We need a tabletop claw machine for the gift season, a toy version of the arcade one. A child drops in a coin and gets about a minute to steer the claw left and right, fore and aft, and up and down, and to win a sweet. We sell to retail chains that put their own name on the box and reopen the price every year. So this is a cheap product, and both parts and assembly time count. Plan on 100,000 a year.

It has to stand in a shelf space 300 mm wide, 240 deep and 400 high, also with the levers pulled forward, and weigh under 2 kg with batteries in. It runs on 4.5 V from ordinary household cells, and a set should last 800 games. Prizes are up to 30 mm across and 30 g. The claw's middle should cover at least 120 by 55 mm including the drop spot, lift at least 90 mm, and be quick enough for three tries a game but slow enough to aim. The slot must take a 2 euro coin (25.75 by 2.2 mm) and the play tokens we pack with it. Parents refill sweets and empty the coins without tools. Children will lean on the levers, so each takes 50 N at the knob, and they'll turn the whole thing over to shake a prize out. It must still play afterwards. It's for Europe, so EN 71 and EN 62115 apply: the batteries sit behind a cover that needs a tool, and its screw stays with the cover.

You have our moulding hall and tool room, printing and packing, and the assembly lines with soldering and hot tools. Our usual suppliers do boards, stamping, die casting, springs, turned and headed metal, rubber, motors and cable sets.

**Design reasoning**

**What a minute of play asks for**

A full try is: cross the field, drop, lift, come back and let go. Three tries in 60 s allow 20 s each. A child also has to aim, so the claw should move at a few centimetres a second. The payload weighs only 0.3 N, so friction, tired cells and rough hands will size most pieces.

**Cells**

One game with two motors running throughout draws 2 × 0.2 A plus 0.04 A for the board, or 0.44 A × 60 s = 7.3 mAh. Taking 2 Ah for an AA cell, 5 Ah for a C and 8 Ah for a D at this current, a set lasts about 270, 680 or 1,090 games. Only D cells reach 800. Three weigh 420 g, and they lie in the base, where the weight steadies the tall cabinet.

**One gearbox that carries all three motors**

The bridge motor could sit on the frame and the carriage motor on the bridge. That takes two 17 g motors off the carriage and saves 0.034 kg × 9.81 × 0.4 = 0.13 N of friction, but it needs three gear cases. I put all three in one carriage about 55 mm square. The price is more cores in the two cable loops that flex.

The bridge is driven from inside the carriage. An output gear with a hexagon bore slides along a 3 mm hexagon cross shaft, and a pinion on each end of that shaft runs on a rack in the top frame. The two pinions are pressed on in phase and keep the bridge square over its 122 mm span. A short hexagon shaft with one pinion drives the carriage along a rack on the bridge.

**Speed and force**

A 130-size brushed motor gives 0.7 mN m at 7,000 rpm on 4.5 V. A single worm stage of 32:1 would run a pinion of 5.4 mm pitch radius at 124 mm/s and cross the field in 1.1 s, too fast to aim. A 10-tooth pinion and a 34-tooth gear bring the ratio to 32 × 3.4 = 108.8.

- Travel: 64 rpm × 5.4 mm gives 36 mm/s. Force is 0.7 × 108.8 × 0.36 / 5.4 = 5 N. About 0.2 kg rides on the rails (an estimate), and drags with some 0.8 N.
- Hoist: at the chain's 6.9 mm radius, 46 mm/s and 4 N.

The worms lock, so no axis needs a motor brake. Worms are nylon, and wheels and gears acetal. The steel axles run greased in plastic saddles; at these speeds ball bearings would only add cost.

**Working the jaws without a fourth motor**

A motor in the grab would add 17 g to about 28 g, and need wires that wind up with the hoist and another lever. Instead the hoist motor also works the jaws, through two chains on two drums.

One chain holds the grab's head; the other passes through the head to the jaws' hinge. Dogs between the drums leave 85° of lost motion. On each reversal the holding drum stays on its brake while the other chain moves 10.2 mm, which swings each jaw 34°. Lowering opens the tips to about 50 mm, and hoisting shuts them.

One 8 N spring loads both brake and slip clutch:

- Brake: 8 N × 6.1 mm × 0.2 = 10 mN m. Grab and payload pull with 0.058 kg × 9.81 × 6.9 mm = 4 mN m.
- Clutch: 20° ramps at 5.9 mm radius let go at about 30 to 36 mN m. Hoisting takes about 15, and the motor gives 27 at its working point.

At either end the clutch slips. Two loose washers with lugs count the drum's turns and stop it after 830°, which is 100 mm of chain, so the chain cannot wind on backward. Each drum takes one layer, and ribs bored to 17 mm leave no room for a second.

**Levers that survive leaning**

Each lever presses one of two changeover switches, which reverse its motor and short it at rest. A 7 N spring under a plunger brings it back with about 1 N at the knob. The lever stops in its panel slot 9.4 mm above the pivot, so 50 N at 30 mm bends the stem with 50 × 20.6 = 1,030 N mm. The hollow 8 mm ABS stem sees 23 MPa.

Limit switches lie in the motor leads and block only the way toward themselves.

**A cabinet built from the top down**

A clear one-piece box would need a core 170 mm deep and would close the sides before the roof is on. Four posts with flat panes of 1.8 mm polystyrene use shallow tools, and leave the sides open while the roof is screwed on from below.

Two tabs on the bridge reach to 0.3 mm under the roof. Turned over, the gantry lifts by that much, while rack and pinion overlap by 1.2 mm.

**Coins, sweets and batteries**

The slot is at least 28 by 3 mm. A light barrier in the coin guide starts the game, because a plastic token is too light for a snap switch. One sliding cover, moulded in two colours, closes both the roof hatch and the coin box.

The battery door hooks in at the front and closes with a captive M3 screw. Its nut is heat-staked into the bottom plate, so it stays when the toy is upside down.

**Making it at 100,000 a year**

All our plastic pieces are injection moulded, most of them in ABS. Most are straight pulls. The gear case splits in the plane of its axles, so they are laid in rather than threaded through. Hexagon shafts are sawn from drawn bar, pins are cold headed and battery contacts stamped. Motors, switches, speaker, plugs and screws are bought. One 2.6 × 8 screw serves in 95 places.

**Wiring that can't be crossed harmfully**

Seven cores climb a rear post: three motor pairs and a common return. The riser has a plug at each end and is laid into open notches. On the control board the cells have three poles, the motor feed two, and the speaker a smaller series, so none of them seats in another's socket. The two light barriers share a type; swapped, they do no damage.

**Assembly and service**

Winch, carriage and grab are built on the bench. The chains are hooked to the grab, gantry and grab go into the open chamber, then come roof, panes and belt. Floor and chamber are screwed to the base, then levers and lever board go in from behind the panel. The bottom plate closes the base, and cells, door and feet come last. Six screws open the base again, with slack in the leads.

**Check against the brief**

- Space of 300 by 240 by 400 mm: met. 256 mm wide at the roof, 208 deep with the outer levers pulled forward, 349 high.
- Mass under 2 kg: met, 1.79 kg with cells.
- Supply: met, 4.5 V. 800 games: to be tested; about 1,090 worked out.
- Field of 120 by 55 mm with the drop spot: met, 135 by 63 mm, with its front left corner over the chute. Lift of 90 mm: met by 0.8 mm on nominal sizes only; the tolerances of chain length and end stops must still be summed. The hoist runs 100 mm, but from a floor level with its edge the shut tips would rise only 88.8 mm. So the floor lies 2 mm below its edge, which gives 88.8 + 2 = 90.8 mm, and the edge stands up to back the panes where they enter the belt.
- Three tries: met, about 12 s each at full travel. Slow enough to aim, at 36 mm/s: to be tested.
- Prizes of 30 mm: met. The open roof hatch is tightest, at 34 by 35 mm. Hoisting 30 g: met, with 15 of the motor's 27 mN m. Keeping hold of it: to be tested. Only their own weight and that of head and links shuts the jaws, so the grab will often lose a sweet. That stays open: the head must get heavier, or the buyer must agree to a win rate, which hasn't been asked yet.
- 2 euro coin and token: met, 25.75 by 2.2 and 20 by 1.8 mm through 28 by 3. One-minute game: met, 60 s by the board's timer.
- Refilling and emptying without tools: met, but the bridge must first be driven away from the left end.
- 50 N on a knob: to be tested. The lever is at 23 MPa, but the slot's edge takes 160 N, and the stress in the dome there has still to be worked out.
- Turning over: gears stay in mesh; chains to be tested. Sweets can drop into the gantry and jam it, and a guard against that isn't in the model yet.
- Tool-operated battery cover with captive screw: met. The rest of EN 71 and EN 62115: to be tested.
- Cost and 100,000 a year: not worked out. Piece prices, assembly minutes and mould cycles are needed before release. The 95 screws are the first place to look for savings.

Two more weak spots: sweets along the panes lie outside the grab's reach, so the floor needs sloping edges, and the dry brake depends on friction that grease would spoil, so the winch needs a grease stop. Neither is drawn.

design.py (build123d, millimetres) builds the pieces and their assembly, and ends with product, the parts list, where each made piece names the folder of its shop programs. Its other words: bodies: what moves as one, the first standing still; joins: how the copies of a body hold; joints: a tree, each at 0 in the pose drawn; stops: copies that meet at the end of a range; loops: pins that close a linkage; couples: gears, screws, belts and cables; followers: pushed along until they touch; springs: their two ends; cables: drawn only; order: each copy with the way it comes from, and how far; show: about six seconds of the product at work; beside: lies by the product; pushed: stays until it is moved on; in_place: wound, tied or threaded where it sits; limbs: a latch, tab or flap that bends as part of its piece; yearly: how many are made in a year; spec: the ratings, loads, sizes and flows of such a product; drives: what moves each axis; tools: tool points with their payload. Part 1 of 4:

FILE: design.py
"""A coin-started tabletop claw machine with a three-axis gantry and a two-chain clamshell grab."""

from math import acos, atan2, cos, degrees, hypot, pi, radians, sin, sqrt, tan

from build123d import *


# Moulding
WALL = 2
THIN = 1.6
DRAFT = 1
FINE = 0.5  # draft on ribs, bosses and bores
PIN_DRAFT = 0.6
PLAY = 0.2

# Thread-forming screws, 2.6 pan head
SCREW_D, SCREW_L = 2.6, 8
PILOT_D, PILOT_L = 2.1, 7.5
CLEAR_D = 2.8
BOSS_D = 5.4
HEAD_ROOM_D = 5.4
CUP_D = 8.4
EAR_R = 3.5

# Base
FOOT_H = 4
FOOT_D = 10.5
FOOT_STEM_D = 5.2
FOOT_STEM_L = 4
FOOT_BARB = 0.5
FEET = [(-103, -76), (103, -104), (-103, 72), (103, 72)]
BASE_X = 127.5
BASE_FRONT = -76.3
BASE_REAR = 84
BASE_R, EDGE_R = 7, 1.2
PLINTH_FRONT = -85
PLINTH_Z = 27.5
SHOULDER_Z = 80
BASE_TOP = 108
BASE_TOP_X = 117
BASE_TOP_REAR = 73.5
LEDGE_X, LEDGE_Y = 102, 56  # opening under the floor
CONSOLE_LEFT = -33
CONSOLE_STEP = 1.5
CONSOLE_FRONT = -113
CONSOLE_Z = 53
CONSOLE_SLOPE = 35
REBATE = 0.8  # seat of the bottom plate
RIM_H = 7
WELL_Z, WELL_D, WELL_SOCKET = 50, 9.6, 1.5  # the base's pillars stand in sockets on the bottom plate's wells
WELLS = [(-108.5, 45), (-108.5, -15), (108.5, 45), (108.5, -35), (-48, 62.5)]
CONSOLE_WELL = (116, -97)
PILLAR_Z, PILLAR_D = WELL_Z + 8, 8.8

# Chute
CHUTE_X = -72
BEZEL_Z = 67.5
BEZEL_W, BEZEL_H, BEZEL_T, BEZEL_R = 75, 78, 3, 8
BEZEL_Y = -76
BEZEL_DEPTH = 6
BEZEL_SCREW_X = 33
OPENING_W, OPENING_H = 55, 58
NOTCH_W = 72.6
NOTCH_Z = 31
CHUTE_FRONT, CHUTE_REAR = -61, -6
CHUTE_W = 56.4
RAMP_Y, RAMP_FOOT_Z, RAMP_TOP_Z = -16, 41, 54
CHUTE_EARS, CHUTE_EAR_R = [(-88, 1.5), (-56, 1.5)], 4
CHUTE_EYE_Y, CHUTE_EYE_Z = -36, 50
EYE_D = 3
EYE_SEAT_L, EYE_HOLE_D, EYE_LEAD_OUT, EYE_LEAD_L = 4.4, 3.1, 1.5, 4
EYE_HOOD_L = 13  # the chute's sensor lies deep in a tube and sees only its lamp

# Control panel; y runs up the console's slope and z stands square to it
PANEL_UP = 22.3
PANEL_LEFT, PANEL_RIGHT, PANEL_W, PANEL_R = -28.5, 113, 41, 4.5
COIN_X = -5
COIN_SLOT_W, COIN_SLOT_L = 3, 28  # passes a 2 euro coin, 25.75 x 2.2
COIN_RIB_W, COIN_RIB_H = 10, 5
THROAT_L = 5
LEVER_PITCH = 32.5
MIDDLE_LEVER_X = 59
LEVERS = [(MIDDLE_LEVER_X - LEVER_PITCH, 90), (MIDDLE_LEVER_X, 0), (MIDDLE_LEVER_X + LEVER_PITCH, 90)]  # place and turn
LEVER_SWING = 18
LEVER_PIVOT = -5
LEVER_PAD, LEVER_PAD_H = 29, 0.6
DOME_R, DOME_H = 12, 3.6
STEM_D, STEM_CORE_D = 8, 3.6  # 50 N on the knob bend it with 23 MPa
STEM_TIP_D, GLUE_GAP = 5, 0.06
KNOB_D, KNOB_NECK_D, KNOB_NECK_L = 18, 11.8, 14.5
KNOB_RISE = 30
KNOB_SOCKET = 4
ROCKER_L, ROCKER_T = 10.6, 2.6
TRUNNION_D = 3
SADDLE_Y = 5
LEVER_SWITCH_X, LEVER_SWITCH_Y = 8.6, -4.3
PLUNGER_D, PLUNGER_L, PLUNGER_CROWN = 8, 8.8, 1.3
PLUNGER_GUIDE_Z = -9.9
LEVER_BOARD_Z = -18.2  # a lever at its stop presses its switch 0.4 past the switching point
PLUNGER_GAP = LEVER_PIVOT - ROCKER_T - PLUNGER_L - LEVER_BOARD_Z
BRACKET_LEFT, BRACKET_RIGHT, BRACKET_Y = 9.5, 108.5, 16.6
WINDOW_INSET, WINDOW_Y = 2.5, 13.1  # the console's opening for the levers
BRACKET_CUP_Z = -8
BRACKET_CUPS = [(MIDDLE_LEVER_X + s * LEVER_PITCH / 2, t * 9.5) for s in (-1, 1) for t in (-1, 1)]
LEVER_BOARD_SCREWS = [(MIDDLE_LEVER_X + x, 0) for x in (-45.5, -LEVER_PITCH / 2, LEVER_PITCH / 2, 45.5)]
LEVER_BOARD_FRONT, LEVER_BOARD_REAR = -15, 25
LEVER_SOCKETS = {"feed": (70, 20.5, 2, "XH"), "harness": (40, 20.5, 7, "XH")}  # x, y, poles, series

# Coil springs
SPRING_D, SPRING_L = 5, PLUNGER_L + PLUNGER_GAP - PLUNGER_CROWN
SPRING_WIRE, SPRING_COILS, SPRING_FREE = 0.6, 6, 12.5  # centres a lever with 7 N
BRAKE_D, BRAKE_L = 4.4, 7
BRAKE_WIRE, BRAKE_COILS, BRAKE_FREE = 0.6, 6, 9.4  # loads the winch's brake and clutch with 8 N

# Underside
PLATE_Z = FOOT_H + WALL
STUD_H = 7
STUD_Z = PLATE_Z + STUD_H
CELL_D, CELL_L, CELL_PITCH = 34.2, 61.5, 34.6  # IEC R20, largest size
BAY_X, BAY_Y = 30, 32
BAY_W, BAY_L, BAY_H = 105.6, 70, 34.8
BAY_RIB_Y = 16
DOOR_W, DOOR_FRONT, DOOR_REAR = 111, -42.5, 37.5
DOOR_EAR_W, DOOR_EAR_Y = 14, 45.5
DOOR_HOOKS, HOOK_W, HOOK_L, DOOR_SWING = (-32, 32), 12, 3, 20
DOOR_SCREW_Y, DOOR_SCREW_D, DOOR_SCREW_L, DOOR_CLEAR_D = 41.3, 3, 8, 3.3  # M3, captive
NECK_D, NECK_L, CLIP_D, CLIP_T = 2.3, 4.4, 6, 0.6  # DIN 6799 clip
NUT_FLATS, NUT_H, NUT_Z = 5.5, 2.4, PLATE_Z + 2.8  # ISO 4032
NUT_POCKET, NUT_LIP_D, NUT_LIP_T = NUT_FLATS + 0.1, 4, 0.8  # the pocket's rim is heat-staked over the nut
NUT_TOP = NUT_Z + NUT_H
CELL_Z = PLATE_Z + BAY_H - PLAY - CELL_D / 2
CONTACT_Z = PLATE_Z + BAY_H + WALL + STUD_H
CONTACT_T, CONTACT_W, CONTACT_R = 0.6, 8, 3.6  # they press a cell with 3.3 to 6.5 N
CONTACT_LEAN, CONTACT_FLARE, CONTACT_TIP = 6, 30, 5
CONTACT_SCREW_Y, CONTACT_END_Y = 25, 21
LINK_LEGS = [-CELL_PITCH / 2, CELL_PITCH / 2]
CONTACT_SCREWS = [(-CELL_PITCH, -1), (CELL_PITCH / 2, -1), (-CELL_PITCH / 2, 1), (CELL_PITCH, 1)]  # x in the bay, and its end
HATCH_W, HATCH_L = 44, 35  # openings for sweets and coins
SHUTTER_W, SHUTTER_L, SHUTTER_T = 50, 44, 1.5
SHUTTER_TRAVEL = 37
FINGER_L, FINGER_T, FINGER_SLIT, CLICK = 19, 2.4, 1.2, 0.8  # two fingers hold a shutter shut with 5 N
NOSE_H, NOSE_X = CLICK + 0.1, 2.05 - SHUTTER_W / 2
FINGER_Y = SHUTTER_L / 2 - NOSE_H - FINGER_T / 2
TRACK_Y, TRACK_H, TRACK_RIM = SHUTTER_L / 2 + 0.1, 1.65, 3.6
COIN_BAY = (32, -82.5)
COIN_BOX_LEFT, COIN_BOX_STEP, COIN_BOX_Y = -44, -23.5, 20.5
COIN_BOX_H, COIN_BOX_TALL = 32, 43.6  # under the lever board, and beside it
COIN_BOX_SCREWS = [(-30, 29), (45, 29), (69, 0)]
COIN_TUBE_LEFT, COIN_TUBE_RIGHT = COIN_X - COIN_BAY[0] - 2.2, COIN_X - COIN_BAY[0] + 4.4
COIN_TUBE_FRONT, COIN_TUBE_REAR, COIN_TUBE_TOP = -19.6, 9.5, 70
DEFLECTOR_TOP, DEFLECTOR_EDGE = 37, 31  # throws each coin over, above the height of one that stands on edge
COIN_EYE_Y, COIN_EYE_Z = -8, COIN_BOX_TALL + 3.4
SPEAKER_AT = (-70, 25)
SPEAKER_SEAT = 1.2
SPEAKER_SCREW_Y = 24
POWER_AT = (-70, -35)
POWER_SCREW_X, POWER_SCREW_D, POWER_SCREW_L, POWER_PILOT_D = 7.5, 2.2, 6.5, 1.7
POWER_TRAVEL = 3
BOARD_AT = (50, -27)
BOARD_W, BOARD_L, BOARD_T = 72, 36, 1.6
BOARD_SCREWS = [(-31.5, 0), (31.5, 0)]
BOARD_HOLE_D = 3
BOARD_SOCKETS = {  # x, y, poles, series; only sockets with the same pin-out are alike
    "supply": (-21, 12.5, 3, "XH"), "speaker": (-10, 12.5, 2, "PH"), "feed": (21, -12.5, 2, "XH"), "chute": (-19, -12.5, 4, "XH"), "coin": (-3, -12.5, 4, "XH"),
}
WIRE_D, SUPPLY_D = 0.9, 1.3  # 28 and 22 AWG
SERVICE_LOOP = 65  # lets the bottom plate be drawn down with its plugs in
PLUG_PITCH, SOCKET_W, SOCKET_H, PLUG_H = 2.5, 5.8, 7, 9.8  # JST XH
PH_PITCH, PH_SOCKET_W, PH_SOCKET_H, PH_PLUG_H = 2, 4.5, 6, 8  # JST PH
PLUG_SERIES = {"XH": (PLUG_PITCH, SOCKET_W, SOCKET_H, PLUG_H), "PH": (PH_PITCH, PH_SOCKET_W, PH_SOCKET_H, PH_PLUG_H)}

# Loudspeaker
SPEAKER_D = 36  # outside diameter
SPEAKER_H = 5.5  # depth over all
SPEAKER_RIM = 2.4  # width of the gasket on the rim
SPEAKER_RIM_H = 0.7  # gasket thickness
SPEAKER_TRAY = 3  # basket depth, rim to floor
SPEAKER_FLOOR = 29  # diameter of the basket's floor
SPEAKER_CUP = 16  # magnet cup diameter
SPEAKER_VENT = 3  # vents in the floor

# Lever microswitch
SWITCH_L = 12.8  # case length
SWITCH_H = 6.5  # case height
SWITCH_T = 5.8  # case thickness
SWITCH_BELOW = 1.5  # mounting holes above the case's foot
SWITCH_HOLES = 6.5  # between the mounting holes
SWITCH_HOLE = 2  # mounting hole
SWITCH_BUTTON_X = -1.5  # plunger from the middle, along x
SWITCH_PD = 1.6  # plunger diameter
SWITCH_TX = [-5.08, 0, 5.08]  # terminals along x
SWITCH_TERM_W = 1.2  # terminal width
SWITCH_TERM_L = 3.5  # terminal length
SWITCH_TERM_T = 0.5  # terminal thickness
SWITCH_HINGE = (-5.4, 5.3)  # the lever's hinge, along x and above the holes
SWITCH_REACH, SWITCH_LEAF_W, SWITCH_LEAF_T = 10.8, 3.2, 0.3  # the lever
SWITCH_LIFT, SWITCH_SWING = 12.5, 10.5  # its slope at rest, and its travel
SWITCH_PRESSED = 6  # the lever's tip above the holes at a hard stop; it rests at 7.8, switches at 6.4 and may go to 5.8
SWITCH_PIN_HOLE = 1.5

# Chamber
BELT_X, BELT_Y, BELT_H = 118, 74.5, 12
BELT_TOP = BASE_TOP + BELT_H
POST_X, POST_Y, POST_LEG, POST_R = 115, 71.5, 15.5, 7
RING_Z, RING_T = 292.5, 1.8
POST_L = RING_Z - BELT_TOP
POST_SCREWS = [20 + 45 * k for k in range(4)]
POST_PILOT_L = 7.4
POST_BOSS_IN, BELT_BOSS_IN, BELT_BOSS_ASIDE = 8.1, 13.8, -10.2  # from the posts' corner along its diagonal
POST_KEY_IN, POST_KEY_ASIDE, POST_KEY_D, POST_KEY_H = 7.6, 3.55, 1.6, 2.5  # pegs that keep a post from turning
STRIP_IN = 16.3
STRIP_SEAT_IN = 15
GUSSET_IN = 16.7
HARNESS_IN, HARNESS_ASIDE, HARNESS_D, SLEEVE_D = 13.2, 5.4, 3 * WIRE_D, 3.1
PLUG_WINDOW = (11.5, 16.9, -7, 12.2)  # in the base's top; depths and sides
PANE_T = 1.8
PANE_X, PANE_Y = POST_X - WALL - 1, POST_Y - WALL - 1
PANE_INSET, TONGUE_INSET, TONGUE_H = 9, 21.7, 4
FLOOR_X, FLOOR_Y, FLOOR_Z = 110.8, 67.3, 117.5  # the shut grab's tips rise 90.8 above it
FLOOR_SCREWS = [(-15, -60.8), (70, -60.8), (-65, 60.8), (65, 60.8)]
MOUTH_Z, MOUTH_RIM, MOUTH_BEVEL = 119.5, 5, 2.5  # also the height of the floor's edge
GUARD_X, GUARD_Y, GUARD_H = -42, -3.5, 50
GUARD_LEFT, GUARD_FRONT, GUARD_T = 0.5 - FLOOR_X, 0.5 - FLOOR_Y, 2.1
GUARD_TABS = [(GUARD_X, -50, 90), (GUARD_X, -18, 90), (-58, GUARD_Y, 0), (-88, GUARD_Y, 0)]
TAB_L, TAB_T, TAB_H = 10, 1.6, 2.8

# Roof
ROOF_Z = 294
ROOF_X, ROOF_Y, ROOF_R = 128, 83.5, 5
SKIRT_H, SLOPE_H, ROOF_H = 15, 39, 55
SLOPE_X, SLOPE_Y = 116.5, 71.5
CROWN_X, CROWN_Y, CROWN_R = 111.5, 67, 6
FILL_AT = (-76, 20)
GUIDE_PEGS = [(x, s * 24) for x in (-15, 52) for s in (-1, 1)]
ROOF_BOSS_Z = 306
ROOF_SCREWS = [(s * x, t * y) for x, y in ((119, 74.5), (50, 76)) for s in (-1, 1) for t in (-1, 1)] + [(-120.5, 0), (120.5, 0)]

# Top frame
FRAME_Z = RING_Z + RING_T
RACK_Z = FRAME_Z + RING_T
FLANGE_Z = 300.4
FLANGE_TOP = FLANGE_Z + RING_T
FLANGE_X, FLANGE_Y = 120, 77
FRAME_CORNER_IN = 15.2
FRAME_SCREWS = [(x, t * 73) for x in (-92, 0, 92) for t in (-1, 1)] + [(s * 116.5, t * 50) for s in (-1, 1) for t in (-1, 1)]
FRAME_LEDGE_Y = 59
FRAME_RACK_X = 88
LIMIT_Y = 26
LIMIT_SCREW_X, LIMIT_SCREW_Y = 115.5, 11
RAIL_RUN_Y, RAIL_RUN_Z, RAIL_FORKS = 68.5, FLANGE_TOP + 1.6, (-22, 8, 38)  # the harness on the rear rail
LINE_X, LINE_Y, LINE_TAIL = -68, 70.1, 8  # the in-line socket that parts the gantry from the cabinet
LINE_Z = FLANGE_TOP + 4 * PLUG_PITCH
FORK_GRIP, BEND = 0.9, 3.4  # a fork's slot and a bend's radius, in cable diameters
DUCT_X, DUCT_Y, DUCT_Z, DUCT_CORNER, DUCT_NOTCH_X = 112.3, 68.8, 298, 8.3, -40  # the limit switches' wires, under the flange
X_TRAVEL, Y_TRAVEL, Z_TRAVEL = 135, 63, 100

# Gearing
MODULE, RACK_MODULE, PRESSURE = 0.5, 0.6, 20
WHEEL_Z, PINION_Z, GEAR_Z, RACK_PINION_Z = 32, 10, 34, 18
SHIFT = 0.4
BACKLASH = 0.08  # off each tooth
FACE, PINION_L, WHEEL_HUB_L = 3, 7, 1.6
WORM_D, WORM_TOP, WORM_FOOT = 5, 8.7, -4
WORM_GAP = (WORM_D + MODULE * WHEEL_Z) / 2
GEAR_GAP = MODULE * (PINION_Z + GEAR_Z) / 2
RATIO = WHEEL_Z * GEAR_Z / PINION_Z
ROLL_R = RACK_MODULE * RACK_PINION_Z / 2
AXLE_D, AXLE_L, WINCH_AXLE_L = 2, 15, 25.2
PRESS, GEAR_PLAY = 0.05, 0.15
HEX = 3
GATE_ROOM = 0.5  # for a gate's vestige
JOURNAL_D, JOURNAL_L, GEAR_SHOULDER = 5.6, 1.8, 2.4
GATED_JOURNAL_L = JOURNAL_L - GATE_ROOM
RACK_FACE, RACK_HUB_L = 3.5, 2
DRUM_D, DRUM_FLANGE_D, DRUM_L, DRUM_FLANGE_T, DRUM_GAP = 12, 16.4, 9, 0.9, 1  # the barrel takes four widths of chain
DOG_H, DOG_IN, DOG_OUT, DOG_W, DOG_SLOT = 2.4, 3.3, 4.9, 30, 2.4  # the width in degrees
SPRING_SEAT = 1.2  # in the holding drum
ANCHOR_D, ANCHOR_L, ANCHOR_SLOT = 2.2, 2.8, 0.7  # the slot passes a link on edge, and the pocket traps the next
HOIST_HUB_L = 0.3
CLUTCH_TEETH, CLUTCH_H, CLUTCH_IN, CLUTCH_OUT = 8, 0.5, 4.5, 7.3
CLUTCH_CREST, CLUTCH_RAMP = 6, 13  # degrees
CHAIN_D, CHAIN_TURNS = 1.8, 2.75  # the closing drum pays out 2.54 of them
WIND_R = (DRUM_D + CHAIN_D) / 2
HOIST_TURN = degrees(Z_TRAVEL / WIND_R)
# The hoist's end stops: two loose washers pass the holding drum's turns on, lug by lug, to a fixed lug on the brake plate
STOP_SLACK = 0.5  # degrees between each pair of lugs at either end of the lift
STOP_W = (3 * 360 - HOIST_TURN) / 6 - STOP_SLACK  # degrees, each of the four lugs
STOP_IN, STOP_OUT, STOP_DISC_D = 2.9, 4.5, 5.4
STOP_T, STOP_PITCH, STOP_LAP, STOP_BOSS = 1.4, 1.5, 0.6, 0.8
STOP_ROOM = 2 * (STOP_BOSS + STOP_PITCH)
BRAKE_PLATE_D, BRAKE_PLATE_T, BRAKE_KEY_W, BRAKE_KEY_R = 15, 1.5, 3, 10
KEEPER_D = 17  # ribs round the drums leave no room for a second layer of chain
TUB_KEEPERS, DECK_KEEPERS = (-9, -5.6, -2.2, 1.2), (-9, -5.6, -2.2, 1.2, 4.4, 7.5)

# Carriage; z = 0 is the plane of its axles
AXLE_Z = RACK_Z + 1.25 * RACK_MODULE + ROLL_R
CARRIAGE_X, CARRIAGE_Y = 27.6, 27.2
TUB_R, DECK_R = 2, 2.3
CARRIAGE_FOOT = 283 - AXLE_Z
DECK_Z, DECK_TOP, LID_Z = 9.3, 10.8, 39.5
LID_TOP = LID_Z + 1.5
LID_X, LID_Y, LID_CUP = CARRIAGE_X + 0.2, CARRIAGE_Y + 0.2, 2.4
WINCH_X = -2
CROSS_X = WINCH_X + GEAR_GAP
STUB_Y = 7.5
X_WHEEL = (WINCH_X, 16.4)
Y_WHEEL = (16.5, STUB_Y - GEAR_GAP)
Z_WHEEL = (WINCH_X - GEAR_GAP, -17.7)
X_MOTOR = (X_WHEEL[0] - WORM_GAP, X_WHEEL[1], 0)  # x, y, turn
Y_MOTOR = (Y_WHEEL[0], Y_WHEEL[1] - WORM_GAP, 90)
Z_MOTOR = (Z_WHEEL[0] + WORM_GAP, Z_WHEEL[1], 180)
MOTORS = [X_MOTOR, Y_MOTOR, Z_MOTOR]
DRUM_Y, DRUM_END = 0.6, DRUM_GAP / 2 + DRUM_L
BRAKE_Y = DRUM_Y + DRUM_END
CASE_SCREWS = [(-23.3, 0), (23.3, -22.9), (23.3, 22.9)]
DOWELS, DOWEL_D, DOWEL_L = [(-20, 23), (14.5, -23)], 2.2, 2.5  # set the deck on the tub
LID_SCREWS = [(-20.5, -10), (2, 21), (20.4, 0.3)]
LUG_Y, LUG_L, LUG_W = 16, 6, 1.8
Y_LIMIT_X = 19.4
WIRE_NOTCH_Y, LOOP_X = 12, 38.5
CHAIN_X, CHAIN_Y = 3, 2.5
MOTOR_D, MOTOR_FLATS, MOTOR_L, MOTOR_CAP, MOTOR_TAB, MOTOR_TAB_X = 20.1, 15.1, 25, 5, 3, 6.6  # 130 can
MOTOR_BOSS_D, MOTOR_BOSS_H, MOTOR_SHAFT_L = 6.1, 1.6, 9

# Bridge; z = 0 is the plane of the cross shaft
RAIL_IN, RAIL_WALL, BRIDGE_X = 28, 33.7, 35.4
BRIDGE_IN = CARRIAGE_Y + Y_TRAVEL / 2 + PLAY
BRIDGE_Y = BRIDGE_IN + WALL
BRIDGE_TOP, BRIDGE_R = 6.6, 3.2
RETAINER_Y = BRIDGE_Y + 4
RAIL_Z = RACK_Z - AXLE_Z
BRIDGE_SCREWS = [(s * 31.3, t * 54.5) for s in (-1, 1) for t in (-1, 1)]
STRIKE_W = 14
STRIKE_WALL_Z, BUTTRESS_Y = 20, 42  # a wall across each end of the retainer carries its strike
STRIKE_Y = BRIDGE_IN + 0.4
STRIKE_TOP = ROOF_Z + ROOF_H - WALL - 0.3 - AXLE_Z
X_PINION_Y = BRIDGE_Y + PLAY
BRIDGE_RUN_X, BRIDGE_FORKS = 32.3, ((48, 23), (18, 9.9))  # the harness on the bridge; y and z of its forks
CROSS_SHAFT_L, STUB_SHAFT_L = 128, 14.5

# Grab; the origin lies on the jaws' hinge
JAW_W, JAW_T = 36, 1.8
JAW_SHOULDER, JAW_KNEE, JAW_HEEL, JAW_TIP = (19.5, 4.4), (24, -31), (15.3, -47.5), (-2.5, -48.7)
CHEEK_TOP, CHEEK_LAP = -39, 3.5
FINGER_ROOT, FINGER_PITCH, FINGER_W, FINGER_TIP_W = 12.5, 10.8, 6, 3
GROOVE_W, GROOVE_PITCH, GROOVE_DEPTH, GROOVE_TOP = 6, 10.5, 0.5, -5
ARM_R, ARM_T = 4.1, 1.7
ARM_PIVOT = 15.5
HEAD_PIVOT_X, HEAD_Z, HEAD_L, HEAD_R = 3.6, 17.5, 25.6, 2.4
CHAIN_HOLE_D = 3
EYE_Z, EYE_R, EYE_HOLE = 4.2, 3, 2.6
LINK_L = hypot(ARM_PIVOT - HEAD_PIVOT_X, HEAD_Z)
LINK_LEAN = degrees(atan2(ARM_PIVOT - HEAD_PIVOT_X, HEAD_Z))
LINK_W, LINK_T, LINK_CRANK, LINK_WEB = 6, 1.8, 6, 12
LINK_SLIT_W, LINK_SLIT_L = 0.8, 3
LINK_EAR_Y, LINK_LEG_Y = HEAD_L / 2 + PLAY, JAW_W / 2 + PLAY
HEAD_PIN_L, JAW_PIN_L = 2 * (LINK_EAR_Y + LINK_T), 2 * (LINK_LEG_Y + LINK_T)
PIN_HEAD_D, PIN_HEAD_T, PIN_LEAD, LINK_HOLE = 3.2, 0.5, 0.2, AXLE_D - 0.03  # knurled under the head
HINGE_D, HINGE_HALF, HINGE_LEAD = 5, JAW_W / 2, 0.4
HINGE_HEAD_D, HINGE_HEAD_T, HINGE_CHAMFER = 9.5, 3, 0.5
HINGE_GROOVE_D, HINGE_GROOVE_W = 4.4, 1.2
HINGE_CAP_BORE = HINGE_D - PRESS  # on a knurl
RING_WIRE, SMALL_RING_R, LARGE_RING_R = 0.8, 2.3, 3.6
JAW_SWING = 34
JAW_STROKE = ARM_PIVOT * sin(radians(JAW_SWING)) + sqrt(LINK_L**2 - (ARM_PIVOT * cos(radians(JAW_SWING)) - HEAD_PIVOT_X) ** 2) - HEAD_Z
LOST_MOTION = degrees(JAW_STROKE / WIND_R)

# Tokens
TOKEN_D, TOKEN_T = 20, 1.8
TOKEN_STACKS = [(-23, -146, 8), (-17, -172, 5), (22, -154, 1)]

BRIDGE_AT, CARRIAGE_AT, GRAB_Z, GRAB_TWIST = 19, 0, 257, 10

ADD, CUT, KEEP = Mode.ADD, Mode.SUBTRACT, Mode.INTERSECT
SIDES = (-1, 1)
CORNERS = [(s, t) for s in SIDES for t in SIDES]
LOW = (Align.CENTER, Align.CENTER, Align.MIN)
ON_PANEL = Plane(
    origin=(0, CONSOLE_FRONT + (CONSOLE_Z - FOOT_H) * tan(radians(DRAFT)) + PANEL_UP * cos(radians(CONSOLE_SLOPE)), CONSOLE_Z + PANEL_UP * sin(radians(CONSOLE_SLOPE))),
    x_dir=(1, 0, 0),
    z_dir=(0, -sin(radians(CONSOLE_SLOPE)), cos(radians(CONSOLE_SLOPE))),
)


# Features


def lean(height, draft=DRAFT):
    return abs(height) * tan(radians(draft))


def rise(sketch, z0, z1, draft=0, mode=ADD, on=Plane.XY):
    """Extrudes a sketch from z0 to z1, up or down, narrowing by the draft."""
    solid = extrude(sketch, abs(z1 - z0), dir=(0, 0, 1), taper=draft, mode=Mode.PRIVATE)
    if z1 < z0:
        solid = solid.mirror(Plane.XY)
    add(on.offset(z0).location * solid, mode=mode)


def rectangle(x0, x1, y0, y1, r=0):
    with BuildSketch() as sketch:
        with Locations(((x0 + x1) / 2, (y0 + y1) / 2)):
            RectangleRounded(abs(x1 - x0), abs(y1 - y0), r) if r else Rectangle(abs(x1 - x0), abs(y1 - y0))
    return sketch.sketch


def polygon(*points):
    area = sum(a[0] * b[1] - b[0] * a[1] for a, b in zip(points, points[1:] + points[:1]))
    with BuildSketch() as sketch:
        Polygon(*(points if area > 0 else points[::-1]), align=None)
    return sketch.sketch


def pad(x0, x1, y0, y1, z0, z1, draft=0, r=0, mode=ADD, on=Plane.XY):
    """A block or pocket with its outline at z0."""
    rise(rectangle(x0, x1, y0, y1, r), z0, z1, draft, mode, on)


def rib(x0, x1, y0, y1, root, tip, mode=ADD):
    """A drafted rib with its outline at the tip."""
    more = lean(tip - root, FINE)
    pad(min(x0, x1) - more, max(x0, x1) + more, min(y0, y1) - more, max(y0, y1) + more, root, tip, FINE, mode=mode)


def pegs(points, d, z0, z1, draft=0, mode=ADD, on=Plane.XY):
    """Round pegs or holes, d across at z0."""
    with BuildSketch() as sketch:
        with Locations(*points):
            Circle(d / 2)
    rise(sketch.sketch, z0, z1, draft, mode, on)


def bosses(points, root, tip, d=BOSS_D, mode=ADD, draft=FINE):
    pegs(points, d + 2 * lean(tip - root, draft), root, tip, draft, mode)


def turned(*profile, mode=ADD, on=Plane.XY):
    """Revolves a profile of (radius, height) about the plane's normal."""
    add(on.location * revolve(Plane.XZ * polygon(*profile), Axis.Z, mode=Mode.PRIVATE), mode=mode)


def pilots(points, mouth, floor, d=PILOT_D, on=Plane.XY):
    """Cored holes with a lead-in."""
    way, r = 1 if floor > mouth else -1, d / 2 + lean(3, PIN_DRAFT)
    with Locations(*[on * Pos(x, y) for x, y in points]):
        turned((0, mouth), (r + 0.3, mouth), (r, mouth + way * 0.3), (r - lean(floor - mouth, PIN_DRAFT), floor), (0, floor), mode=CUT)


def cups(points, mouth, end, wall=THIN):
    """Screw wells, open at the mouth; the head bears a wall short of the end."""
    seat = end - wall if end > mouth else end + wall
    bosses(points, mouth, end, CUP_D)
    bosses(points, mouth, seat, HEAD_ROOM_D, CUT)
    pegs(points, CLEAR_D, seat, end, mode=CUT)


def blend(*sections, mode=ADD):
    """Ruled loft through (z, sketch) sections."""
    loft([Pos(0, 0, z) * sketch for z, sketch in sections], ruled=True, mode=mode)


def octagon(x, y, corner_in):
    """A rectangle whose corners are cut off square to the posts' diagonals."""
    reach = POST_X + POST_Y - corner_in * sqrt(2)
    a, b = reach - y, reach - x
    return polygon((x, -b), (x, b), (a, y), (-a, y), (-x, b), (-x, -b), (-a, -y), (a, -y))


def diagonal(s, t, depth, aside=0):
    """A place in plan, measured in from a post's corner."""
    return s * (POST_X - (depth + aside) / sqrt(2)), t * (POST_Y - (depth - aside) / sqrt(2))


def polar(r, angle):
    return r * cos(angle), r * sin(angle)


def sector(inner, outer, width, *middles):
    """Pieces of a ring, so many degrees wide."""
    with BuildSketch() as sketch:
        for middle in middles:
            add(polygon((0, 0), *[polar(2 * outer, radians(middle + k * width / 2)) for k in (-1, 0, 1)]))
        Circle(outer, mode=KEEP)
        Circle(inner, mode=CUT)
    return sketch.sketch


def gear_outline(module, teeth, shift=0, turn=0):
    """Involute teeth, one of them on +x before the turn."""
    pitch, alpha = module * teeth / 2, radians(PRESSURE)
    base, tip, root = pitch * cos(alpha), pitch + module * (1 + shift), pitch - module * (1.25 - shift)

    def half(r):
        angle = acos(min(base / r, 1))
        return (module * (pi / 2 + 2 * shift * tan(alpha)) - BACKLASH) / (2 * pitch) + tan(alpha) - alpha - tan(angle) + angle

    if tip * half(tip) < 0.12 * module:
        tip -= 0.15 * module
    start = max(base, root)
    with BuildSketch() as sketch:
        with BuildLine():
            for k in range(teeth):
                a, step = radians(turn) + 2 * pi * k / teeth, 2 * pi / teeth
                for side in SIDES:
                    ThreePointArc(*[polar(r, a + side * half(r)) for r in (start, (start + tip) / 2, tip)])
                    if start > root:
                        Line(polar(root, a + side * half(start)), polar(start, a + side * half(start)))
                Line(polar(tip, a - half(tip)), polar(tip, a + half(tip)))
                Line(polar(root, a + half(start)), polar(root, a + step - half(start)))
        make_face()
    return sketch.sketch


def rack_outline(start, end, gap, root):
    """Rack teeth standing on the height root, with a tooth gap at the place gap."""
    pitch, slope = pi * RACK_MODULE, tan(radians(PRESSURE))
    half, high = (pitch / 2 - BACKLASH) / 2, 2.25 * RACK_MODULE
    foot, top = half + 1.25 * RACK_MODULE * slope, half - RACK_MODULE * slope
    middles = [gap + (k + 0.5) * pitch for k in range(round((start - gap) / pitch), round((end - gap) / pitch))]
    points = [p for x in middles for p in ((x - foot, root), (x - top, root + high), (x + top, root + high), (x + foot, root))]
    return polygon(*points, (points[-1][0], root - 0.5), (points[0][0], root - 0.5))


def hexagon(flats):
    with BuildSketch() as sketch:
        RegularPolygon(flats / 2, 6, major_radius=False)
    return sketch.sketch


def along_x(x, y, z=0):
    return Plane(origin=(x, y, z), x_dir=(0, 1, 0), z_dir=(1, 0, 0))


def along_y(x, y, z=0):
    return Plane(origin=(x, y, z), x_dir=(1, 0, 0), z_dir=(0, 1, 0))


def bore_x(y, z, d, x0, x1, mode=CUT, draft=0):
    pegs([(0, 0)], d, x0, x1, draft, mode, along_x(0, y, z))


def bore_y(x, z, d, y0, y1, mode=CUT, draft=0):
    pegs([(0, 0)], d, y0, y1, draft, mode, along_y(x, 0, z))


POST_BOSSES = [diagonal(s, t, POST_BOSS_IN) for s, t in CORNERS]
BELT_BOSSES = [diagonal(s, t, BELT_BOSS_IN, BELT_BOSS_ASIDE) for s, t in CORNERS]
POST_KEYS = [diagonal(s, t, POST_KEY_IN, side * POST_KEY_ASIDE) for s, t in CORNERS for side in SIDES]
HARNESS_AT = diagonal(-1, 1, HARNESS_IN, HARNESS_ASIDE)
LINER_FRONT = BEZEL_Y + BEZEL_DEPTH - lean(BASE_TOP - BEZEL_Z, FINE)
LINER_X = CHUTE_W / 2 + THIN
LIMIT_X = X_TRAVEL / 2 + BRIDGE_X + SWITCH_PRESSED
Y_LIMIT_Y = STRIKE_Y - Y_TRAVEL / 2 - SWITCH_PRESSED


def harness_notch(z0, z1):
    """Open toward the chamber, so that the riser is laid in with its plugs on."""
    with BuildSketch() as notch:
        with Locations(Pos(*HARNESS_AT) * Rot(0, 0, -45) * Pos(2.5, 0)):
            SlotCenterToCenter(5, HARNESS_D + 0.7)
    rise(notch.sketch, z0, z1, mode=CUT)


# Base


def base_body(inset=0):
    """The base's outside, or the room that lies so far inside it."""
    x, rear, front, drop = BASE_X - inset, BASE_REAR - inset, BASE_FRONT + inset, lean(SHOULDER_Z - FOOT_H)
    top = BASE_TOP - inset
    part = (top - SHOULDER_Z) / (BASE_TOP - SHOULDER_Z)
    top_x, top_rear = x - drop - part * (BASE_X - drop - BASE_TOP_X), rear - drop - part * (BASE_REAR - drop - BASE_TOP_REAR)
    small = max(3 - inset, 1.6)
    with BuildPart() as console:
        pad(CONSOLE_LEFT + inset, x, CONSOLE_FRONT + inset, -60, FOOT_H, SHOULDER_Z - 0.5 - inset, DRAFT, small)
        split(bisect_by=ON_PANEL.offset(-inset), keep=Keep.BOTTOM)
        if not inset:
            fillet([edge for edge in console.faces().filter_by(ON_PANEL)[0].edges() if edge.center().Z < SHOULDER_Z - 2], EDGE_R)
    with BuildPart() as plinth:
        pad(-x, 0, PLINTH_FRONT + inset, -50, FOOT_H, PLINTH_Z - inset, DRAFT, 5 - inset)
        if not inset:
            fillet(plinth.edges().group_by(Axis.Z)[-1], EDGE_R)
    with BuildPart() as body:
        pad(-x, x, front, rear, FOOT_H, SHOULDER_Z, DRAFT, BASE_R - inset)
        blend((SHOULDER_Z, rectangle(drop - x, x - drop, front + drop, rear - drop, BASE_R - inset - drop)),
              (top, rectangle(-top_x, top_x, front + lean(top - FOOT_H), top_rear, 4 - inset)))
        add(plinth.part)
        pad(CONSOLE_LEFT - CONSOLE_STEP + inset, 0, CONSOLE_FRONT + inset, -70, FOOT_H, PLINTH_Z - inset, DRAFT, small)
        add(console.part)
    return body.part


def base_plan(inset):
    """The outline of the base's rim, drawn in by so much."""
    x = BASE_X - inset
    with BuildSketch() as plan:
        add(polygon((-x, BASE_REAR - inset), (-x, PLINTH_FRONT + inset), (CONSOLE_LEFT - CONSOLE_STEP + inset, PLINTH_FRONT + inset),
                    (CONSOLE_LEFT - CONSOLE_STEP + inset, CONSOLE_FRONT + inset), (x, CONSOLE_FRONT + inset), (x, BASE_REAR - inset)))
        fillet(plan.vertices().group_by(Axis.Y)[-1], BASE_R - inset)
        fillet(plan.vertices().group_by(Axis.Y)[0], 1.9)
        fillet(plan.vertices().group_by(Axis.X)[0].sort_by(Axis.Y)[0], max(5 - inset, 1.9))
    return plan.sketch


def on_slope(up):
    return ON_PANEL.from_local_coords((0, up, 0)).Y


def chute_notch():
    with BuildPart() as notch:
        pad(CHUTE_X - NOTCH_W / 2, CHUTE_X + NOTCH_W / 2, PLINTH_FRONT, -65, BASE_TOP + 1, NOTCH_Z, FINE)
    return notch.part


def pillar_cores():
    with BuildPart() as cores:
        bosses(WELLS, BASE_TOP + 1, PILLAR_Z, PILLAR_D - 2 * THIN, draft=DRAFT)
    return cores.part


def make_base():
    near, far, left, right = PLUG_WINDOW
    with BuildPart() as room:
        add(base_body(WALL))
        bosses(WELLS, BASE_TOP, PILLAR_Z - THIN, PILLAR_D, CUT, DRAFT)
        bosses(WELLS, PILLAR_Z, WELL_Z, mode=CUT)
        bosses([CONSOLE_WELL], SHOULDER_Z, WELL_Z, mode=CUT)
    with BuildPart() as base:
        add(base_body())
        add(room.part, mode=CUT)
        rise(base_plan(WALL - REBATE), FOOT_H, PLATE_Z, mode=CUT)
        pad(-LEDGE_X, LEDGE_X, -LEDGE_Y, LEDGE_Y, BASE_TOP, BASE_TOP - 3, DRAFT, 6, CUT)
        add(chute_notch(), mode=CUT)
        pad(CHUTE_X - LINER_X - 0.3, CHUTE_X + LINER_X + 0.3, -68, 0, BASE_TOP, BASE_TOP - 3, mode=CUT)
        pad(CHUTE_X - LINER_X - 8.5, CHUTE_X, CHUTE_EYE_Y - 4, CHUTE_EYE_Y + 4, BASE_TOP, BASE_TOP - 3, mode=CUT)
        pad(BRACKET_LEFT + WINDOW_INSET, BRACKET_RIGHT - WINDOW_INSET, on_slope(-WINDOW_Y), on_slope(WINDOW_Y + WALL * tan(radians(CONSOLE_SLOPE))), SHOULDER_Z - 1, 45, r=0.5, mode=CUT)
        pad(COIN_X - 4, COIN_X + 4, on_slope(-16), on_slope(17.6), SHOULDER_Z - 1, 45, r=1, mode=CUT)
        pegs(FLOOR_SCREWS + BELT_BOSSES, CLEAR_D, BASE_TOP, BASE_TOP - 3, mode=CUT)
        rise(polygon(*[diagonal(-1, 1, *corner) for corner in ((near, left), (far, left), (far, right), (near, right))]), BASE_TOP, BASE_TOP - WALL, mode=CUT)  # passes the riser's plug
        add(pillar_cores(), mode=CUT)
        pilots(WELLS, WELL_Z, PILLAR_Z)
        pilots([CONSOLE_WELL], WELL_Z, WELL_Z + 11)
    return base.part


def door_plan(more=0):
    with BuildSketch() as plan:
        add(rectangle(-DOOR_W / 2 - more, DOOR_W / 2 + more, DOOR_FRONT - more, DOOR_REAR + more, 2 + more))
        add(rectangle(-DOOR_EAR_W / 2 - more, DOOR_EAR_W / 2 + more, 0, DOOR_EAR_Y + more, 2 + more))
    return plan.sketch


def make_bottom_plate():
    roof, wells, nut = PLATE_Z + BAY_H, [*WELLS, CONSOLE_WELL], [(0, DOOR_SCREW_Y)]
    with BuildPart() as plate:
        rise(base_plan(WALL + PLAY), PLATE_Z, FOOT_H + RIM_H, DRAFT)
        with BuildPart(mode=CUT):
            rise(base_plan(WALL + PLAY + THIN), FOOT_H + RIM_H, PLATE_Z, DRAFT)
        rise(base_plan(WALL - REBATE + PLAY), FOOT_H, PLATE_Z)
        bosses(wells, FOOT_H, WELL_Z + WELL_SOCKET, WELL_D, draft=DRAFT)
        bosses(wells, FOOT_H, WELL_Z - THIN, WELL_D - 2 * THIN, CUT, DRAFT)
        bosses(wells, WELL_Z + WELL_SOCKET, WELL_Z, BOSS_D + PLAY, CUT, 20)
        pegs(wells, CLEAR_D, WELL_Z - THIN, WELL_Z, mode=CUT)
        bosses(FEET, PLATE_Z, FOOT_H + FOOT_STEM_L, CUP_D)
        pilots(FEET, FOOT_H, FOOT_H + FOOT_STEM_L, FOOT_STEM_D)

        with Locations((BAY_X, BAY_Y)):  # battery bay
            pad(-DOOR_W / 2 - WALL, DOOR_W / 2 + WALL, DOOR_FRONT - WALL, DOOR_REAR + WALL, PLATE_Z, PLATE_Z + WALL, DRAFT, 4)
            pad(-DOOR_EAR_W / 2 - WALL, DOOR_EAR_W / 2 + WALL, DOOR_REAR, BASE_REAR - BAY_Y - WALL - 1, PLATE_Z, PLATE_Z + WALL, DRAFT)
            pad(-BAY_W / 2 - WALL, BAY_W / 2 + WALL, -BAY_L / 2 - WALL, BAY_L / 2 + WALL, PLATE_Z, roof + WALL, FINE, 3)
            bosses(nut, PLATE_Z, NUT_TOP + NUT_LIP_T, NUT_FLATS + 2 * WALL)
            bosses([(x, end * CONTACT_SCREW_Y) for x, end in CONTACT_SCREWS], roof + 1, CONTACT_Z)
            rise(door_plan(PLAY), FOOT_H, PLATE_Z, mode=CUT)
            for x in DOOR_HOOKS:
                pad(x - HOOK_W / 2 - PLAY, x + HOOK_W / 2 + PLAY, DOOR_FRONT - HOOK_L - 1, -BAY_L / 2 - WALL - 0.1, PLATE_Z, PLATE_Z + WALL, mode=CUT)
            pegs(nut, CLIP_D + 0.6, PLATE_Z, PLATE_Z + CLIP_T + 0.4, mode=CUT)
            pegs(nut, DOOR_CLEAR_D + PLAY, PLATE_Z, NUT_Z, mode=CUT)
            rise(Pos(*nut[0]) * hexagon(NUT_POCKET), NUT_Z, NUT_TOP, mode=CUT)
            pegs(nut, NUT_LIP_D, NUT_TOP, NUT_TOP + NUT_LIP_T, mode=CUT)
            pad(-BAY_W / 2, BAY_W / 2, -BAY_L / 2, BAY_L / 2, PLATE_Z, roof, FINE, 1, CUT)
        for x in (BAY_X - CELL_PITCH, BAY_X, BAY_X + CELL_PITCH):
            for s in SIDES:
                with BuildPart():  # cradle
                    rib(x - 14, x + 14, BAY_Y + s * BAY_RIB_Y - 0.6, BAY_Y + s * BAY_RIB_Y + 0.6, roof + 0.5, CELL_Z + 10.5)
                    bore_y(x, CELL_Z, CELL_D + 0.2, BAY_Y - BAY_L, BAY_Y + BAY_L)
                pad(x - CONTACT_W / 2 - PLAY, x + CONTACT_W / 2 + PLAY, BAY_Y + s * (CELL_L / 2 - 0.4), BAY_Y + s * (BAY_L / 2 - 0.4), roof - 0.1, roof + WALL, mode=CUT)
        pilots([(BAY_X + x, BAY_Y + end * CONTACT_SCREW_Y) for x, end in CONTACT_SCREWS], CONTACT_Z, roof + 0.8)

        with Locations(COIN_BAY):
            pad(-HATCH_W / 2, HATCH_W / 2, -HATCH_L / 2, HATCH_L / 2, FOOT_H, PLATE_Z, r=2, mode=CUT)
            pad(-SHUTTER_W / 2 - THIN, -SHUTTER_W / 2, -HATCH_L / 2, HATCH_L / 2, PLATE_Z, PLATE_Z + SHUTTER_T)  # stops the coin door
        with Locations(SPEAKER_AT):
            r = SPEAKER_D / 2
            turned((r - SPEAKER_RIM, PLATE_Z - 1), (r - SPEAKER_RIM, PLATE_Z + SPEAKER_SEAT), (r + 0.15, PLATE_Z + SPEAKER_SEAT), (r + 0.2, PLATE_Z + 3.2), (r + 1.4, PLATE_Z + 3.2), (r + 1.5, PLATE_Z - 1))
            for k in range(-3, 4):  # grille
                half = sqrt((r - 3.5) ** 2 - (4 * k) ** 2)
                pad(4 * k - 1, 4 * k + 1, -half, half, FOOT_H, PLATE_Z, r=0.9, mode=CUT)
        with Locations(POWER_AT):
            pad(-3.4, 3.4, -2, 2, FOOT_H, PLATE_Z, r=0.5, mode=CUT)
        studs = [(COIN_BAY[0] + x, COIN_BAY[1] + y) for x, y in COIN_BOX_SCREWS] + [(BOARD_AT[0] + x, BOARD_AT[1] + y) for x, y in BOARD_SCREWS]
        studs += [(SPEAKER_AT[0], SPEAKER_AT[1] + s * SPEAKER_SCREW_Y) for s in SIDES]
        bosses(studs, PLATE_Z, STUD_Z)
        pilots(studs, STUD_Z, STUD_Z - PILOT_L)
        studs = [(POWER_AT[0] + s * POWER_SCREW_X, POWER_AT[1]) for s in SIDES]
        bosses(studs, PLATE_Z, STUD_Z, 4.6)
        pilots(studs, STUD_Z, STUD_Z - PILOT_L, POWER_PILOT_D)
    return plate.part


def make_foot():
    stem, barb = FOOT_STEM_D / 2, FOOT_H + FOOT_STEM_L
    with BuildPart() as foot:
        turned((0, 0), (FOOT_D / 2 - 0.5, 0), (FOOT_D / 2, FOOT_H), (stem, FOOT_H), (stem, barb), (stem + FOOT_BARB, barb), (stem + FOOT_BARB, barb + 0.5), (stem - 0.5, barb + 2.5), (0, barb + 2.5))
        fillet(foot.edges().group_by(Axis.Z)[0], 1.5)
    return foot.part


def make_battery_door():
    """Hooks under the bay's front edge and swings shut."""
    relief = lean(THIN, DOOR_SWING + 5)
    with BuildPart() as door:
        rise(door_plan(), WALL, 0, DRAFT)
        rise(polygon((DOOR_FRONT - 1, 0), (DOOR_FRONT + relief, 0), (DOOR_FRONT, THIN), (DOOR_FRONT - 1, THIN)), -DOOR_W, DOOR_W, mode=CUT, on=Plane.YZ)
        for x in DOOR_HOOKS:
            pad(x - HOOK_W / 2, x + HOOK_W / 2, DOOR_FRONT - HOOK_L, DOOR_FRONT + 2.6, WALL, WALL + THIN, 5)
        for s in SIDES:  # ribs under the cells
            rib(-BAY_W / 2 + 2, BAY_W / 2 - 2, s * BAY_RIB_Y - 0.6, s * BAY_RIB_Y + 0.6, WALL, CELL_Z - CELL_D / 2 - FOOT_H)
        pegs([(0, DOOR_SCREW_Y)], DOOR_CLEAR_D, 0, WALL, mode=CUT)
    return door.part


def contact_path():
    """Middle line of a contact: the end of its foot's straight, and the length of its leg."""
    r, down, out = CONTACT_R + CONTACT_T / 2, radians(CONTACT_LEAN), radians(CONTACT_FLARE)
    leg = (CONTACT_Z + CONTACT_T / 2 - CELL_Z - r * (1 + 2 * sin(down))) / cos(down)
    return CELL_L / 2 + CONTACT_T / 2 + leg * sin(down) - r * (2 * cos(down) - 1), leg


def contact(legs):
    """A sprung battery contact; y points out of the bay, z = 0 is its seat."""
    r, (knee, leg) = CONTACT_R + CONTACT_T / 2, contact_path()
    with BuildSketch() as side:
        with BuildLine():
            foot = Line((CONTACT_SCREW_Y, CONTACT_T / 2), (knee, CONTACT_T / 2))
            bend = JernArc(foot @ 1, foot % 1, r, -90 - CONTACT_LEAN)
            blade = PolarLine(bend @ 1, leg, direction=bend % 1)
            nose = JernArc(blade @ 1, blade % 1, r, CONTACT_LEAN + CONTACT_FLARE)
            PolarLine(nose @ 1, CONTACT_TIP, direction=nose % 1)
        trace(line_width=CONTACT_T)
    with BuildPart() as part:
        for x in legs:
            rise(side.sketch, x - CONTACT_W / 2, x + CONTACT_W / 2, on=Plane.YZ)
        pad(legs[0] - CONTACT_W / 2, legs[-1] + CONTACT_W / 2, CONTACT_END_Y, 2 * CONTACT_SCREW_Y - CONTACT_END_Y, 0, CONTACT_T)
        pegs([(0, CONTACT_SCREW_Y)], CLEAR_D, 0, CONTACT_T, mode=CUT)
    return part.part


def make_end_contact():
    return contact([0])


def make_link_contact():
    return contact(LINK_LEGS)

def make_shutter():
    """Sliding cover of the roof and of the coin bay; z = 0 runs on the wall's inside."""
    x, y = SHUTTER_W / 2, SHUTTER_L / 2
    back = y - NOSE_H
    with BuildPart() as shutter:
        pad(-x, x, -y, y, 0, SHUTTER_T)
        fillet(shutter.edges().filter_by(Axis.Z).group_by(Axis.X)[-1], 1)
        for s in SIDES:  # click fingers; each nose leads in at 30 degrees and holds at 45
            pad(-x, FINGER_L - x, s * (back - FINGER_T - FINGER_SLIT), s * (back - FINGER_T), 0, SHUTTER_T, mode=CUT)
            pad(-x, FINGER_L - x, s * back, s * y, 0, SHUTTER_T, mode=CUT)
            pad(-x, 0.3 - x, s * (back - FINGER_T), s * back, 0, SHUTTER_T, mode=CUT)
            rise(polygon((0.3 - x, s * back), (NOSE_X - 0.3, s * y), (NOSE_X, s * y), (NOSE_X + NOSE_H, s * back)), 0, SHUTTER_T)
        grip = HATCH_W / 2 - SHUTTER_TRAVEL - 0.1
        for k in range(3):
            pad(grip - 2.4 * k - 1.2, grip - 2.4 * k, -10, 10, 0, -1.6, r=0.5)
    return shutter.part


def shutter_track(left, height):
    x, y, crest = SHUTTER_W / 2, TRACK_Y, SHUTTER_L / 2 - CLICK
    side = [(x + SHUTTER_TRAVEL, y), (NOSE_X + 3, y), (NOSE_X + 1.4, crest), (NOSE_X + 1, crest), (NOSE_X + 1 + crest - y, y), (-x, y)]
    pad(left - 3, x + SHUTTER_TRAVEL + 3, -y - TRACK_RIM, y + TRACK_RIM, 0, height, r=2)
    rise(polygon(*side, *[(u, -v) for u, v in side[::-1]]), 0, TRACK_H, mode=CUT)


def make_cover_guide():
    with BuildPart() as guide:
        shutter_track(-SHUTTER_W / 2, TRACK_H + 1.2)
        pad(-HATCH_W / 2, HATCH_W / 2 + SHUTTER_TRAVEL, -HATCH_L / 2, HATCH_L / 2, 0, 4, r=2, mode=CUT)
        pegs(GUIDE_PEGS, 1.7, 0, 4, mode=CUT)
    return guide.part


def deflector(drop=0):
    """What lies above the deflector's face, or above a face so much lower."""
    fall = (DEFLECTOR_TOP - DEFLECTOR_EDGE) / (COIN_TUBE_RIGHT - COIN_TUBE_LEFT)
    left, right = COIN_TUBE_LEFT - 3, COIN_TUBE_RIGHT + 3
    return polygon((left, DEFLECTOR_TOP + 3 * fall - drop), (right, DEFLECTOR_EDGE - 3 * fall - drop), (right, COIN_TUBE_TOP), (left, COIN_TUBE_TOP))


def coin_way():
    """The guide's bore, down to the deflector."""
    with BuildPart() as bore:
        rib(COIN_TUBE_LEFT, COIN_TUBE_RIGHT, COIN_TUBE_FRONT, COIN_TUBE_REAR, COIN_TUBE_TOP, DEFLECTOR_EDGE - 1)
        rise(deflector(), -30, 30, mode=KEEP, on=Plane.XZ)
    return bore.part


def make_coin_box():
    x, y, ceiling = HATCH_W / 2, COIN_BOX_Y, COIN_BOX_TALL - THIN
    mouth = Plane(ON_PANEL.offset(-THROAT_L - 0.5).origin - Vector(*COIN_BAY, PLATE_Z), z_dir=ON_PANEL.z_dir)
    with BuildPart() as guide:
        pad(COIN_TUBE_LEFT - WALL, COIN_TUBE_RIGHT + WALL, COIN_TUBE_FRONT - THIN, COIN_TUBE_REAR + WALL, ceiling, COIN_TUBE_TOP, FINE)
        split(bisect_by=mouth, keep=Keep.BOTTOM)
    with BuildPart() as apron:
        rib(COIN_TUBE_LEFT - THIN, COIN_TUBE_RIGHT - 0.1, -y - 0.3, COIN_TUBE_REAR - 0.1, ceiling, DEFLECTOR_EDGE - 3)
        rise(deflector(WALL), -30, 30, mode=KEEP, on=Plane.XZ)
    with BuildPart() as box:
        shutter_track(COIN_BOX_LEFT, TRACK_H + THIN)
        for right, top in ((x + THIN, COIN_BOX_H), (COIN_BOX_STEP, COIN_BOX_TALL)):
            pad(COIN_BOX_LEFT - THIN, right, -y - THIN, y + THIN, TRACK_H, top, DRAFT, 3)
        add(guide.part)
        rib(COIN_TUBE_LEFT - EYE_SEAT_L + 0.1, COIN_TUBE_RIGHT + EYE_SEAT_L - 0.1, COIN_EYE_Y - 2.6, COIN_EYE_Y + 2.6, COIN_BOX_TALL, COIN_EYE_Z + 2.6)
        bosses(COIN_BOX_SCREWS, 0, STUD_H + THIN, CUP_D + 0.2)
        bosses(COIN_BOX_SCREWS, 0, STUD_H, BOSS_D + PLAY, CUT)
        pegs(COIN_BOX_SCREWS, CLEAR_D, 0, COIN_BOX_H, mode=CUT)
        for right, top in ((x, COIN_BOX_H - THIN), (COIN_BOX_STEP - THIN, ceiling)):
            pad(COIN_BOX_LEFT, right, -y, y, 0, top, DRAFT, 1.4, CUT)
        add(apron.part)
        add(coin_way(), mode=CUT)
        bore_x(COIN_EYE_Y, COIN_EYE_Z, EYE_HOLE_D, COIN_TUBE_LEFT - 6, COIN_TUBE_RIGHT + 6)
    return box.part


def make_speaker_clamp():
    r, seat, ear = SPEAKER_D / 2, PLATE_Z + SPEAKER_SEAT + SPEAKER_RIM_H + 0.5 - STUD_Z, SPEAKER_SCREW_Y + EAR_R
    with BuildPart() as clamp:
        pegs([(0, 0)], 2 * r, 0, seat, DRAFT)
        pegs([(0, 0)], 2 * r, 0, THIN)
        pad(-EAR_R, EAR_R, -ear, ear, 0, THIN, r=EAR_R - 0.1)
        pegs([(0, 0)], 2 * (r - THIN), THIN, seat, DRAFT, CUT)
        pegs([(0, s * SPEAKER_SCREW_Y) for s in SIDES], CLEAR_D, 0, THIN, mode=CUT)
    return clamp.part


def make_control_board():
    with BuildPart() as board:
        pad(-BOARD_W / 2, BOARD_W / 2, -BOARD_L / 2, BOARD_L / 2, 0, BOARD_T)
        pegs(BOARD_SCREWS, BOARD_HOLE_D, 0, BOARD_T, mode=CUT)
    return board.part


# Chute


def make_bezel():
    def outline(w, h, r):
        return rectangle(-w / 2, w / 2, -h / 2, h / 2, r)

    band = 4.5
    with BuildPart() as bezel:
        rise(outline(BEZEL_W, BEZEL_H, BEZEL_R), 0, BEZEL_T, DRAFT)
        fillet(bezel.edges().group_by(Axis.Z)[-1], 2.2)
        blend((0, outline(BEZEL_W - 2 * band, BEZEL_H - 2 * band, 4)), (-3.5, outline(OPENING_W + 2 * THIN, OPENING_H + 2 * THIN, 2.4)))
        rise(outline(OPENING_W + 2 * THIN + 0.2, OPENING_H + 2 * THIN + 0.2, 2.5), -1, 0.5 - BEZEL_DEPTH, DRAFT)
        screws = [(s * BEZEL_SCREW_X, 0) for s in SIDES]
        bosses(screws, 0, -BEZEL_DEPTH)
        blend((BEZEL_T, outline(BEZEL_W - 2 * band, BEZEL_H - 2 * band, 3.5)), (-2, outline(OPENING_W, OPENING_H, 1)), mode=CUT)
        rise(outline(OPENING_W + 2 * lean(BEZEL_DEPTH - 2), OPENING_H + 2 * lean(BEZEL_DEPTH - 2), 1 + lean(BEZEL_DEPTH - 2)), -BEZEL_DEPTH, -1.9, DRAFT, CUT)
        pilots(screws, -BEZEL_DEPTH, 0.9)
    return bezel.part


def liner_body(inset=0, front=LINER_FRONT):
    sill = BEZEL_Z - OPENING_H / 2
    out = THIN - inset
    with BuildPart() as body:
        pad(inset - LINER_X, LINER_X - inset, front, CHUTE_REAR + out + 0.5, BASE_TOP, 30, FINE)
        rise(polygon((-90, sill - 1 - out), (RAMP_Y + 0.6 * out, RAMP_FOOT_Z - out), (CHUTE_REAR + 4 + 0.6 * out, RAMP_TOP_Z + 5 - out), (10, BASE_TOP), (-90, BASE_TOP)), -40, 40, mode=KEEP, on=Plane.YZ)
    return body.part


def make_chute_liner():
    ears = [(x - CHUTE_X, y) for x, y in CHUTE_EARS]
    with BuildPart() as liner:
        add(liner_body())
        pad(-BEZEL_SCREW_X - 3, BEZEL_SCREW_X + 3, LINER_FRONT, LINER_FRONT + 2.4, BASE_TOP, BEZEL_Z - 3.5, FINE)
        for x, y in ears:
            pad(x - CHUTE_EAR_R, x + CHUTE_EAR_R, CHUTE_REAR, y + CHUTE_EAR_R, BASE_TOP, BASE_TOP - THIN, r=1)
        for s, length in zip(SIDES, (EYE_SEAT_L, EYE_HOOD_L)):
            bore_x(CHUTE_EYE_Y, CHUTE_EYE_Z, 6.4, 0, s * (CHUTE_W / 2 + length), ADD, FINE)
        add(liner_body(THIN, LINER_FRONT - 5), mode=CUT)
        bore_x(CHUTE_EYE_Y, CHUTE_EYE_Z, EYE_HOLE_D, -40, 0)
        bore_x(CHUTE_EYE_Y, CHUTE_EYE_Z, EYE_HOLE_D + 0.05, CHUTE_W / 2 + EYE_HOOD_L, 0, draft=FINE)
        pegs(ears, CLEAR_D, BASE_TOP, BASE_TOP - THIN, mode=CUT)
        for s in SIDES:  # screw slots, open below
            pad(s * BEZEL_SCREW_X - CLEAR_D / 2, s * BEZEL_SCREW_X + CLEAR_D / 2, -BEZEL_Z - CLEAR_D / 2, 10 - BEZEL_Z, LINER_FRONT - 1, LINER_FRONT + 3, r=1.35, mode=CUT, on=along_y(0, 0))
    return liner.part


# Controls


def at_levers():
    return Locations(*[Pos(x, 0) * Rot(0, 0, turn) for x, turn in LEVERS])


def dome(r, z, height, mode):
    with BuildSketch() as section:
        with BuildLine():
            radius = (r * r + height * height) / (2 * height)
            RadiusArc((r, z), (0, z + height), -radius)
            Polyline((0, z + height), (0, z), (r, z))
        make_face()
    add(revolve(Plane.XZ * section.sketch, Axis.Z, mode=Mode.PRIVATE), mode=mode)
